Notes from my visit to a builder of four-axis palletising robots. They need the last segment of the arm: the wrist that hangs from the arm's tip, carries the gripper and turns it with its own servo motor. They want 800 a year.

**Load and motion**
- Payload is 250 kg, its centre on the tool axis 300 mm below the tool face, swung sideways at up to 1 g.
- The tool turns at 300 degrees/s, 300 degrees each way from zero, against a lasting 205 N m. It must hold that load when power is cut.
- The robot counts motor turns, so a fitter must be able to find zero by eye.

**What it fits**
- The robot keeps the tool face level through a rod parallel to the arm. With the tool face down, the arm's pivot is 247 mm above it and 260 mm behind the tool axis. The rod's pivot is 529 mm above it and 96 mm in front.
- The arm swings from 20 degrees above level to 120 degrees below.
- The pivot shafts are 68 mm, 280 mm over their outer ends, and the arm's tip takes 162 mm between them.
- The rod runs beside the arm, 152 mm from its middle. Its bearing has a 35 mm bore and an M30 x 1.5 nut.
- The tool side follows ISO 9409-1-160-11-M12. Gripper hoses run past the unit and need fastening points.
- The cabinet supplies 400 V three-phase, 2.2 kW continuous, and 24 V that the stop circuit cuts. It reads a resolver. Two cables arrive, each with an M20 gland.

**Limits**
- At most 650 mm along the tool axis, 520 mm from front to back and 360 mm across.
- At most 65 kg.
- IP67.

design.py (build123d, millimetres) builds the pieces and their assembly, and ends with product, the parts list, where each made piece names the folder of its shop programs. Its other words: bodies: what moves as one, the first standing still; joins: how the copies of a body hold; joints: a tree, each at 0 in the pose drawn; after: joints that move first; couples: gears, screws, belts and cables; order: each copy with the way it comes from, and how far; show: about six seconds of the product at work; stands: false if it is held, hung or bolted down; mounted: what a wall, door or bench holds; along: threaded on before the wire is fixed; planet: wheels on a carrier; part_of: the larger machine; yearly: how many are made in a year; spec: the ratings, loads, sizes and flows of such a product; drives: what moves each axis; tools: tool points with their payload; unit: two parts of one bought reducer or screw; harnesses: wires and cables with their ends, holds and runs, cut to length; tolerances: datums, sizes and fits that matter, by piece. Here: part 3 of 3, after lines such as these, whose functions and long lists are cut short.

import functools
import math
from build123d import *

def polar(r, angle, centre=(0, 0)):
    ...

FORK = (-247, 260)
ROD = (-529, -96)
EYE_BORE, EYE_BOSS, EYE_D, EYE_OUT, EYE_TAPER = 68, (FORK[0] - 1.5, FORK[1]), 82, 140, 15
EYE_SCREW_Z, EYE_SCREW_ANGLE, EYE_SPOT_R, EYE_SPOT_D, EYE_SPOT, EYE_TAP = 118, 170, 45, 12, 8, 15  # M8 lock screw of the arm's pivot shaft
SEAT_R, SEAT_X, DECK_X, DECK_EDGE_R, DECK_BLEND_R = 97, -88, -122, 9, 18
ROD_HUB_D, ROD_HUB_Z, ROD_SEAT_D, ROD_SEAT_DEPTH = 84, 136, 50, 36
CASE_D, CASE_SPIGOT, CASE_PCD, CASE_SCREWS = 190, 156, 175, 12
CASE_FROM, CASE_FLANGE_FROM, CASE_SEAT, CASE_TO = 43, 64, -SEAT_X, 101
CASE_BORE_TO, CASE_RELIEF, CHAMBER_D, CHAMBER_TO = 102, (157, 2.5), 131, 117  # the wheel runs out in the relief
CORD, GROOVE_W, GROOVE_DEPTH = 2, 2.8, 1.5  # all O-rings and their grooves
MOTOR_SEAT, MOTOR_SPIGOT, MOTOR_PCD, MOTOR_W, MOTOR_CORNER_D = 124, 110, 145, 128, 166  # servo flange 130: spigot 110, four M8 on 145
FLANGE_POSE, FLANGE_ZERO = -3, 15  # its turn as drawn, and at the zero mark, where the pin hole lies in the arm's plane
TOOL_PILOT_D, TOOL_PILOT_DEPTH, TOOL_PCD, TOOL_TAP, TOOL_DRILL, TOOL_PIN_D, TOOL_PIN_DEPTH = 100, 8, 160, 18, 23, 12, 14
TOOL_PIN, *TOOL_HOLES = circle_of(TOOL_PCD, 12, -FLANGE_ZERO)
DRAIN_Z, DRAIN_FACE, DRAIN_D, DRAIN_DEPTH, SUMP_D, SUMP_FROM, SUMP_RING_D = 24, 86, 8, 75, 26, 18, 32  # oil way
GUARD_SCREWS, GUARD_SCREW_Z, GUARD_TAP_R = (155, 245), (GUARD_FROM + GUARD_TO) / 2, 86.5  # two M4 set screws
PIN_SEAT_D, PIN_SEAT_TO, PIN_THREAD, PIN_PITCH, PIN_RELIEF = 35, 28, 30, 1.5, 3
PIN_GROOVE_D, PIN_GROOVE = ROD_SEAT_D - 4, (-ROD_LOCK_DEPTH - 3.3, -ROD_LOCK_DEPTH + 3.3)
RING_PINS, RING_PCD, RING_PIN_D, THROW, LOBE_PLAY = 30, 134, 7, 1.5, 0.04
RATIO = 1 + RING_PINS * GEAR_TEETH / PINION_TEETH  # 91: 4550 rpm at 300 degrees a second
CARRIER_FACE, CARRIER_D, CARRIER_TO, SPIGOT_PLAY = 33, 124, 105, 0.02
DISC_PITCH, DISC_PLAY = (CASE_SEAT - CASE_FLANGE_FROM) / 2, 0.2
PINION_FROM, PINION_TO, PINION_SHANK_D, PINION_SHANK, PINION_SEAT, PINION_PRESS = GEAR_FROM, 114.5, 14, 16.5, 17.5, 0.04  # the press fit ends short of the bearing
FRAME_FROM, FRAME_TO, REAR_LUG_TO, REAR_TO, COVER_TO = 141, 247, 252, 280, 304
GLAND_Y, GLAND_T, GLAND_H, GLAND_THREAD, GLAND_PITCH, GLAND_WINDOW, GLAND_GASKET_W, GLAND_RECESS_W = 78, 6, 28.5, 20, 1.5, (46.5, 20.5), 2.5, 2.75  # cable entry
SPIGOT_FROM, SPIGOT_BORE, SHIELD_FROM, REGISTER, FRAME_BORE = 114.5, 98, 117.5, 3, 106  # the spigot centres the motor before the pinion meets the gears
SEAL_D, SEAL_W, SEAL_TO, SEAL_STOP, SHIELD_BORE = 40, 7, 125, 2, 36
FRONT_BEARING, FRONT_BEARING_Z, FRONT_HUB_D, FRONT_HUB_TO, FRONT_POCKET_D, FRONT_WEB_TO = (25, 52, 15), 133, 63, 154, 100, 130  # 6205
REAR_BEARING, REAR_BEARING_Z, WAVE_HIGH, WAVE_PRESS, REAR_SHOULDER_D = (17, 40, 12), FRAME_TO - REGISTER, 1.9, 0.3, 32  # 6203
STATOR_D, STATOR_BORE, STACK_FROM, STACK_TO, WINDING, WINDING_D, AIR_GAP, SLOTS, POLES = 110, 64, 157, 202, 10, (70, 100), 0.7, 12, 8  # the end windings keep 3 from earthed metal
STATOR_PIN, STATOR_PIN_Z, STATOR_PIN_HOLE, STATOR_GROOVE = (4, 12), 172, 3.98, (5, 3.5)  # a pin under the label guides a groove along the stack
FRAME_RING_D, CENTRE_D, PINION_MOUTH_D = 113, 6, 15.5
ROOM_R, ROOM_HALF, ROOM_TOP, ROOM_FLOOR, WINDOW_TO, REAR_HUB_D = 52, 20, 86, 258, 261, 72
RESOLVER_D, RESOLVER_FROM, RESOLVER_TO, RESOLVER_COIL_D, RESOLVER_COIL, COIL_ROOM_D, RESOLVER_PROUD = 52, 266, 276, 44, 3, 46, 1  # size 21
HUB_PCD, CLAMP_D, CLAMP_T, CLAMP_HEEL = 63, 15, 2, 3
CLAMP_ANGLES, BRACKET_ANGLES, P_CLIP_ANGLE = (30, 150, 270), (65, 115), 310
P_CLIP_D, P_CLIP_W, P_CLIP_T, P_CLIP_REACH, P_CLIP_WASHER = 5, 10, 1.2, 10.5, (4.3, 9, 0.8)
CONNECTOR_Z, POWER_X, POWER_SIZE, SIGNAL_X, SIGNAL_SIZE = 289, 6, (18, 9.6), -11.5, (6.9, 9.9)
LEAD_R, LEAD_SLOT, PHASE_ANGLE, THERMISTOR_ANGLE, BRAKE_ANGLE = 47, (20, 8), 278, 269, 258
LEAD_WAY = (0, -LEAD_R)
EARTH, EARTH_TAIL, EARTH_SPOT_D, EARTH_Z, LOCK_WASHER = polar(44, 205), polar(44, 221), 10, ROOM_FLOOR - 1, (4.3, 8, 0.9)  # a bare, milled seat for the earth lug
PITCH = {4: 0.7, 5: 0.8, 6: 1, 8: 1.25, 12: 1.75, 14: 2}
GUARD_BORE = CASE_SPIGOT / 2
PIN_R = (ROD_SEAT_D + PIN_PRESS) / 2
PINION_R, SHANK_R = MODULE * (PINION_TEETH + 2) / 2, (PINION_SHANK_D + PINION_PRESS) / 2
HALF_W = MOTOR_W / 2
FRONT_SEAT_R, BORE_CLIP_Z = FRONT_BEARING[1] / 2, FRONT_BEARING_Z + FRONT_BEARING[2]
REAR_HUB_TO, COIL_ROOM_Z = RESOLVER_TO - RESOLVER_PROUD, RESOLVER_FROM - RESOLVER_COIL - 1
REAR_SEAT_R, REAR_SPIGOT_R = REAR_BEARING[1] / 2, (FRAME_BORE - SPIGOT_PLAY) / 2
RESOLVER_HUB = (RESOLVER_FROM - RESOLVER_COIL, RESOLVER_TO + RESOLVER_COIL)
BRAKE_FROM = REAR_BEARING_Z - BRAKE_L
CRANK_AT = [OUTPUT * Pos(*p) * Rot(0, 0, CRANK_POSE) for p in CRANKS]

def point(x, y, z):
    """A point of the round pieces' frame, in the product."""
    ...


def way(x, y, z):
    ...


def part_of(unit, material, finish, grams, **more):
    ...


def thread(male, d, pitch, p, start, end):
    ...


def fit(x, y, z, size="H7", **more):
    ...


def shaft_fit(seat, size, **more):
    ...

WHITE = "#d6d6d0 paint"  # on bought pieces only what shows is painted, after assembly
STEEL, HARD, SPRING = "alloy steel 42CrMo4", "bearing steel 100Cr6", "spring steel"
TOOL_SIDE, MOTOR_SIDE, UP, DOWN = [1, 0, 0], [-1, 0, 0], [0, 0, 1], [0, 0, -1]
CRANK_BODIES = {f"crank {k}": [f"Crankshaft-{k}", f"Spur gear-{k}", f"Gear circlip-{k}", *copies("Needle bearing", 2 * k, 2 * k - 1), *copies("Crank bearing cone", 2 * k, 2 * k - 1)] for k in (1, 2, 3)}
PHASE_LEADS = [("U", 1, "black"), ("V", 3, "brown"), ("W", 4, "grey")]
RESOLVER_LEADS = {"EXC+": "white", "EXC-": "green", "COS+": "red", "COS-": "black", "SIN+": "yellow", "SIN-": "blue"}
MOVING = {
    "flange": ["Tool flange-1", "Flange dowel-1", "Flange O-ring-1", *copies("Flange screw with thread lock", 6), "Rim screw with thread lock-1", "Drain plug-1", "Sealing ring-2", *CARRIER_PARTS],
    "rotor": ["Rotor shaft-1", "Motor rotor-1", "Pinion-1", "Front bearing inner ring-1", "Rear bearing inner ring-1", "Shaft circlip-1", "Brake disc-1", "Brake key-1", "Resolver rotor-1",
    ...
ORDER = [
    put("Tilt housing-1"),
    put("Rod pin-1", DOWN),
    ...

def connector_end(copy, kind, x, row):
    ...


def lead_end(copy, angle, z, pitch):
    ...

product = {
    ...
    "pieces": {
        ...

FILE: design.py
        "Sealing ring": part_of("flat sealing ring DIN 7603 12 x 16 x 1.5, copper, for M12", "copper, annealed", "copper", 1.1),
        "Blanking plug": part_of("blanking screw plug M20x1.5 with sealing lip, IP68, hexagon socket 8", "PA6", "light grey plastic", 3, threads=[thread(True, GLAND_THREAD, GLAND_PITCH, (0, 0), 0, -GLAND_T)]),
        "Power connector": part_of("Mini-Fit 2x4 panel connector, 600 V 9 A", "PA6", "white plastic", 4),
        "Signal connector": part_of("Micro-Fit 2x3 panel connector, 250 V 5 A", "PA6", "black plastic", 2),
        "Reducer O-ring": {"bought": f"ORING {CASE_SPIGOT}x{CORD}", "material": "rubber NBR"},
        "Motor O-ring": {"bought": f"ORING {MOTOR_SPIGOT}x{CORD}", "material": "rubber NBR"},
        "Flange O-ring": {"bought": f"ORING {SUMP_RING_D}x{CORD}", "material": "rubber NBR"},
        "Frame O-ring": {"bought": f"ORING {FRAME_RING_D}x{CORD}", "material": "rubber NBR"},
        "Flange dowel": part_of("hardened dowel pin 8 m6 x 20, steel, ISO 8734", "hardened steel, 60 HRC", "ground steel", 7.9),
        "Stator pin": part_of("hardened dowel pin 4 m6 x 12, steel, ISO 8734", "hardened steel, 60 HRC", "ground steel", 1.2),
        "Flange screw with thread lock": {"bought": "ISO4762 M14x30", "finish": "blackened steel"},  # class 12.9, 205 N m: the dry faces pass 2500 N m
        "Rim screw with thread lock": part_of("flanged button head screw ISO 7380-2 M8x10, A2, hexagon socket 5", "stainless steel 304", "stainless steel", 8, threads=[thread(True, 8, PITCH[8], (0, 0), 0, -10)]),
        "Reducer screw": {"bought": "ISO4762 M8x40", "finish": WHITE},  # class 12.9, 35 N m
        "Motor screw": {"bought": "ISO4762 M8x30", "finish": WHITE},
        "Motor washer": {"bought": "ISO7089 M8", "finish": WHITE},
        "Shield screw with thread lock": {"bought": "ISO4762 M5x16", "finish": WHITE},
        "Cover screw": {"bought": "ISO4762 M5x25", "finish": WHITE},
        "Gland screw with thread lock": {"bought": "ISO4762 M4x12", "finish": WHITE},
        "Brake screw with thread lock": {"bought": "ISO4762 M4x30"},
        "Clamp screw with thread lock": {"bought": "ISO4762 M4x10"},
        "Clip screw with thread lock": {"bought": "ISO4762 M4x10"},
        "Clip washer": {"bought": "ISO7089 M4"},
        "Bracket screw with thread lock": {"bought": "ISO4762 M4x8"},
        "Earth screw": {"bought": "ISO4762 M4x8"},
        "Earth washer": part_of("serrated lock washer M4, DIN 6798 A, 4.3 x 8", SPRING, "zinc steel", 0.2),
        "Pin screw with thread lock": {"bought": "ISO4026 M6x12"},
        "Guard screw with thread lock": {"bought": "ISO4026 M4x8"},
        "Resolver screw with thread lock": {"bought": "ISO7380 M5x10"},
        "Plate screw with thread lock": {"bought": "ISO7380 M4x6", "finish": "stainless steel"},
    },
    "bodies": {"housing": ["Tilt housing-1"], **MOVING},
    "joins": [
        ["Rod pin-1", "Tilt housing-1", "press"],  # chilled in liquid nitrogen
        ["Flange dowel-1", "Reducer carrier-1", "press"],
        ["Motor stator-1", "Motor frame-1", "press"],  # shrunk in, with the frame at 180 C
        ["Stator pin-1", "Motor frame-1", "press"],
        ["Motor rotor-1", "Rotor shaft-1", "glue"],
        ["Pinion-1", "Rotor shaft-1", "press"],
        ["Front bearing inner ring-1", "Rotor shaft-1", "press"],
        ["Rear bearing inner ring-1", "Rotor shaft-1", "press"],
        ["Shaft seal-1", "Motor front shield-1", "press"],
        ["Motor label-1", "Motor frame-1", "glue"],
        ["Power connector-1", "Connector bracket-1", "snap"],
        ["Signal connector-1", "Connector bracket-1", "snap"],
    ],
    # Fork pivot and rod pivot swing freely, -20 to 120 degrees. Their other halves, with the bearings, are the host's, so they are no joints here
    "joints": [
        {"name": "axis 6", "type": "hinge", "on": "housing", "moves": "flange", "at": point(0, 0, CASE_FLANGE_FROM + DISC_PITCH), "axis": MOTOR_SIDE, "range": [FLANGE_ZERO - FLANGE_POSE + end for end in (-300, 300)]},  # 300 each way from the zero mark
        {"name": "motor", "type": "hinge", "on": "housing", "moves": "rotor", "at": point(0, 0, STACK_FROM), "axis": MOTOR_SIDE},
        *[{"name": name, "type": "hinge", "on": "flange", "moves": name, "at": list((at * Pos(0, 0, CASE_SEAT)).position), "axis": MOTOR_SIDE} for name, at in zip(CRANK_BODIES, CRANK_AT)],
        # Each disc rides on all three crankshafts and rolls on the ring pins
        *[{"name": f"disc {k}", "type": "hinge", "on": "crank 1", "moves": f"disc {k}", "at": list((CRANK_AT[0] * Pos(x, 0, CASE_FLANGE_FROM + (k - 0.5) * DISC_PITCH)).position), "axis": MOTOR_SIDE}
          for k, x in ((1, THROW), (2, -THROW))],
    ],
    # The pinion drives all three spur gears, and these drive the flange; the couples run the other way, from the axis
    "couples": [
        *[{"follows": f"disc {k}", "drive": "axis 6", "ratio": RING_PINS, "between": [f"Lobed disc-{k}", "Reducer carrier-1"], "unit": True} for k in (1, 2)],
        *[{"follows": f"crank {k}", "drive": "axis 6", "ratio": -RING_PINS, "between": [f"Crankshaft-{k}", "Reducer carrier-1"], "unit": True} for k in (1, 2, 3)],
        {"follows": "motor", "drive": "crank 1", "ratio": -RATIO / RING_PINS, "between": ["Pinion-1", "Spur gear-1"], "planet": True},
    ],
    # 5.5 N m x 91 x 0.8 gives 400 N m; the controller holds the peak to the reducer's 1000 N m. The brake holds 910 N m.
    "drives": [{"joint": "axis 6", "by": ["Motor stator-1", "Motor rotor-1"], "rated": 400, "peak": 1000, "speed": 300, "brake": True}],
    "tools": [{"on": "Tool flange-1", "at": point(0, 0, 0), "payload_kg": 250}],
    # Supply, all from the host's cabinet through the arm's cable, which ends on the two connectors:
    #   400 V three-phase, 4.5 A (13 A peak), from the axis 6 drive: power pins 1, 3 and 4 to the stator; earth on pin 6.
    #   24 V, 0.75 A, from the brake relay: power pins 2 (+) and 5 (-). The host's stop circuit cuts both rails.
    #   24 V, 0.01 A, from the host's temperature loop: power pins 7 and 8 to the thermistor.
    #   7 V 4 kHz, 0.05 A, from the measuring board: signal pins 1 to 6 to the resolver.
    "harnesses": [
        {"name": "Power leads", "after": "@stator",
         "ends": {"plug": {**connector_end("Power connector-1", "Mini-Fit 2x4", POWER_X, way(1, 0, 0)), "after": "Power connector-1"},
                  "stator": lead_end("Stator winding-1", PHASE_ANGLE, STACK_TO + WINDING, 1.9),
                  "thermistor": lead_end("Stator winding-1", THERMISTOR_ANGLE, STACK_TO + WINDING, 1.3),
                  "brake": lead_end("Brake body-1", BRAKE_ANGLE, BRAKE_FROM + 8, 1.3),
                  "earth": {"on": "Earth screw-1", "by": "ring M4", "at": point(*EARTH, EARTH_Z), "out": way(*(Vector(EARTH_TAIL) - Vector(EARTH)).normalized()), "row": MOTOR_SIDE, "after": "Earth screw-1"}},
         "holds": {"clip": {"by": "Lead clip-1", "at": point(*polar(HUB_PCD / 2 + P_CLIP_REACH, P_CLIP_ANGLE), REAR_HUB_TO + P_CLIP_T + P_CLIP_D / 2),
                            "along": way(*polar(1, P_CLIP_ANGLE - 90), 0), "after": "Lead clip-1"},
                   "motor branch": {"at": point(*LEAD_WAY, REAR_BEARING_Z - 3), "along": TOOL_SIDE}},
         "runs": [{"via": ["plug", 80, point(14, 6, CONNECTOR_Z + 1), point(34, -13, CONNECTOR_Z - 4), "clip"], "cover": "sleeve"},
                  ["clip", 75, point(*polar(42, 262), ROOM_FLOOR + 12), "earth"],
                  {"via": ["clip", 60, point(*LEAD_WAY, ROOM_FLOOR), "motor branch"], "cover": "sleeve"},
                  ["motor branch", 31, "stator"], ["motor branch", 30, "thermistor"], ["motor branch", 22, "brake"]],
         "wires": [*[[net, f"plug.{pin}", f"stator.{k}", f"AWG18 PTFE 600 V {colour}", 4.5] for k, (net, pin, colour) in enumerate(PHASE_LEADS, 1)],
                   ["PE", "plug.6", "earth.1", "AWG18 PTFE 600 V green-yellow"],
                   ["BRAKE+", "plug.2", "brake.1", "AWG24 PTFE 600 V red", 0.75], ["BRAKE-", "plug.5", "brake.2", "AWG24 PTFE 600 V blue", 0.75],
                   ["PTC1", "plug.7", "thermistor.1", "AWG24 PTFE 600 V orange", 0.01], ["PTC2", "plug.8", "thermistor.2", "AWG24 PTFE 600 V violet", 0.01]]},
        {"name": "Resolver leads", "after": "Signal connector-1",
         "ends": {"plug": connector_end("Signal connector-1", "Micro-Fit 2x3", SIGNAL_X, MOTOR_SIDE),
                  "resolver": {"on": "Resolver stator-1", "by": "lead", "at": point(*polar(19.3, 250), RESOLVER_HUB[1]), "out": MOTOR_SIDE, "row": way(*polar(1, 340), 0), "pitch": 1}},
         "runs": [{"via": ["plug", 62, point(-12, -8, CONNECTOR_Z + 4), "resolver"], "cover": "twisted"}],
         "wires": [[net, f"plug.{k}", f"resolver.{k}", f"AWG26 PTFE {colour}", 0.05] for k, (net, colour) in enumerate(RESOLVER_LEADS.items(), 1)]},
    ],
    "tolerances": {
        # The eyes are honed in line, and locate the casting while the seats are cut; the seats of reducer and motor are ground in one holding.
        "Tilt housing": {"general": "ISO 2768-mK", "datums": [[SEAT_X, *polar(CASE_PCD / 2, 15)], [SEAT_X - 6, CASE_SPIGOT / 2, 0]],
                         "features": [fit(SEAT_X - 6, CASE_SPIGOT / 2, 0, "H6"), fit(-CHAMBER_TO - 2, MOTOR_SPIGOT / 2, 0, "H6", position=0.02),
                                      {"at": [-MOTOR_SEAT, 0, MOTOR_PCD / 2], "place": 0.1},
                                      fit(*polar(ROD_SEAT_D / 2, 0, ROD), ROD_SEAT_DEPTH / 2 - ROD_HUB_Z, "H6", position=0.1),
                                      *[fit(*polar(EYE_BORE / 2, 0, FORK), side * EYE_SCREW_Z, position=0.1) for side in (1, -1)]]},
        "Tool flange": {"general": "ISO 2768-mK", "datums": [[CARRIER_D / 2 - 5, 0, CARRIER_FACE], [CARRIER_D / 2, 0, CARRIER_FACE + 2]],
                        "features": [fit(CARRIER_D / 2, 0, CARRIER_FACE + 2), fit(TOOL_PILOT_D / 2, 0, TOOL_PILOT_DEPTH / 2, position=0.05), fit(*TOOL_PIN, TOOL_PIN_DEPTH / 2, position=0.05)]},
        "Guard ring": {"general": "ISO 2768-mK", "features": [fit(GUARD_BORE, 0, GUARD_SCREW_Z, "H8")]},
        "Rod pin": {"general": "ISO 2768-mK", "features": [fit(PIN_R, 0, PIN_GROOVE[1] / 2, "js5"), fit(PIN_SEAT_D / 2, 0, PIN_SEAT_TO / 2, "js6")]},
        "Pinion": {"general": "ISO 2768-mK", "features": [fit(SHANK_R, 0, SEAL_TO, "js5")]},
        "Rotor shaft": {"general": "ISO 2768-mK", "features": [fit(PINION_SHANK_D / 2, 0, SEAL_TO, "H6"), shaft_fit("seal", "js8", ra=0.4),
                                                               shaft_fit("front bearing", [-0.008, 0.001]), shaft_fit("rear bearing", [-0.008, 0]),  # 25 k5, and 17 k6 held to 0.008
                                                               *[shaft_fit(seat, "js6") for seat in ("magnets", "brake", "resolver")]]},
        "Motor front shield": {"general": "ISO 2768-mK", "features": [fit(MOTOR_SPIGOT / 2, 0, MOTOR_SEAT - 2, "h6"), fit(MOTOR_SPIGOT / 2, 0, FRAME_FROM + 1, "h6"),
                                                                      fit(FRONT_SEAT_R, 0, FRONT_BEARING_Z + 2), fit(SEAL_D / 2, 0, SEAL_TO - 2, "H8")]},
        "Motor frame": {"general": "ISO 2768-mK", "features": [fit(STATOR_D / 2, 0, STACK_FROM), fit(FRAME_BORE / 2, 0, REAR_BEARING_Z), fit(HALF_W - 4, STATOR_PIN_HOLE / 2, STATOR_PIN_Z)]},
        "Motor rear shield": {"general": "ISO 2768-mK", "features": [fit(REAR_SPIGOT_R, 0, FRAME_TO - 1, "js7"), fit(REAR_SEAT_R, 0, FRAME_TO), fit(RESOLVER_D / 2, 0, RESOLVER_FROM + 4)]},
    },
    "order": ORDER,
    "show": [{"move": {"axis 6": 90}, "seconds": 1}, {"move": {"axis 6": -180}, "seconds": 1.5}, {"move": {"axis 6": 300}, "seconds": 2.2}, {"move": {"axis 6": 0}, "seconds": 1.5}],
    "spec": {"size": [580, 490, 320], "grams": 57000, "volts": 400, "watts": 2200, "ip": 67, "rpm": 4550, "mates": [["Tool flange-1", "PCD 160"]],
             "loads": [{"on": "Tool flange-1", "newtons": 2450, "way": TOOL_SIDE, "at": point(0, 0, 0)}, {"on": "Rod pin-1", "newtons": 16000, "way": [*polar(1, 70), 0]}, {"joint": "axis 6", "newton_metres": 205}]},
}
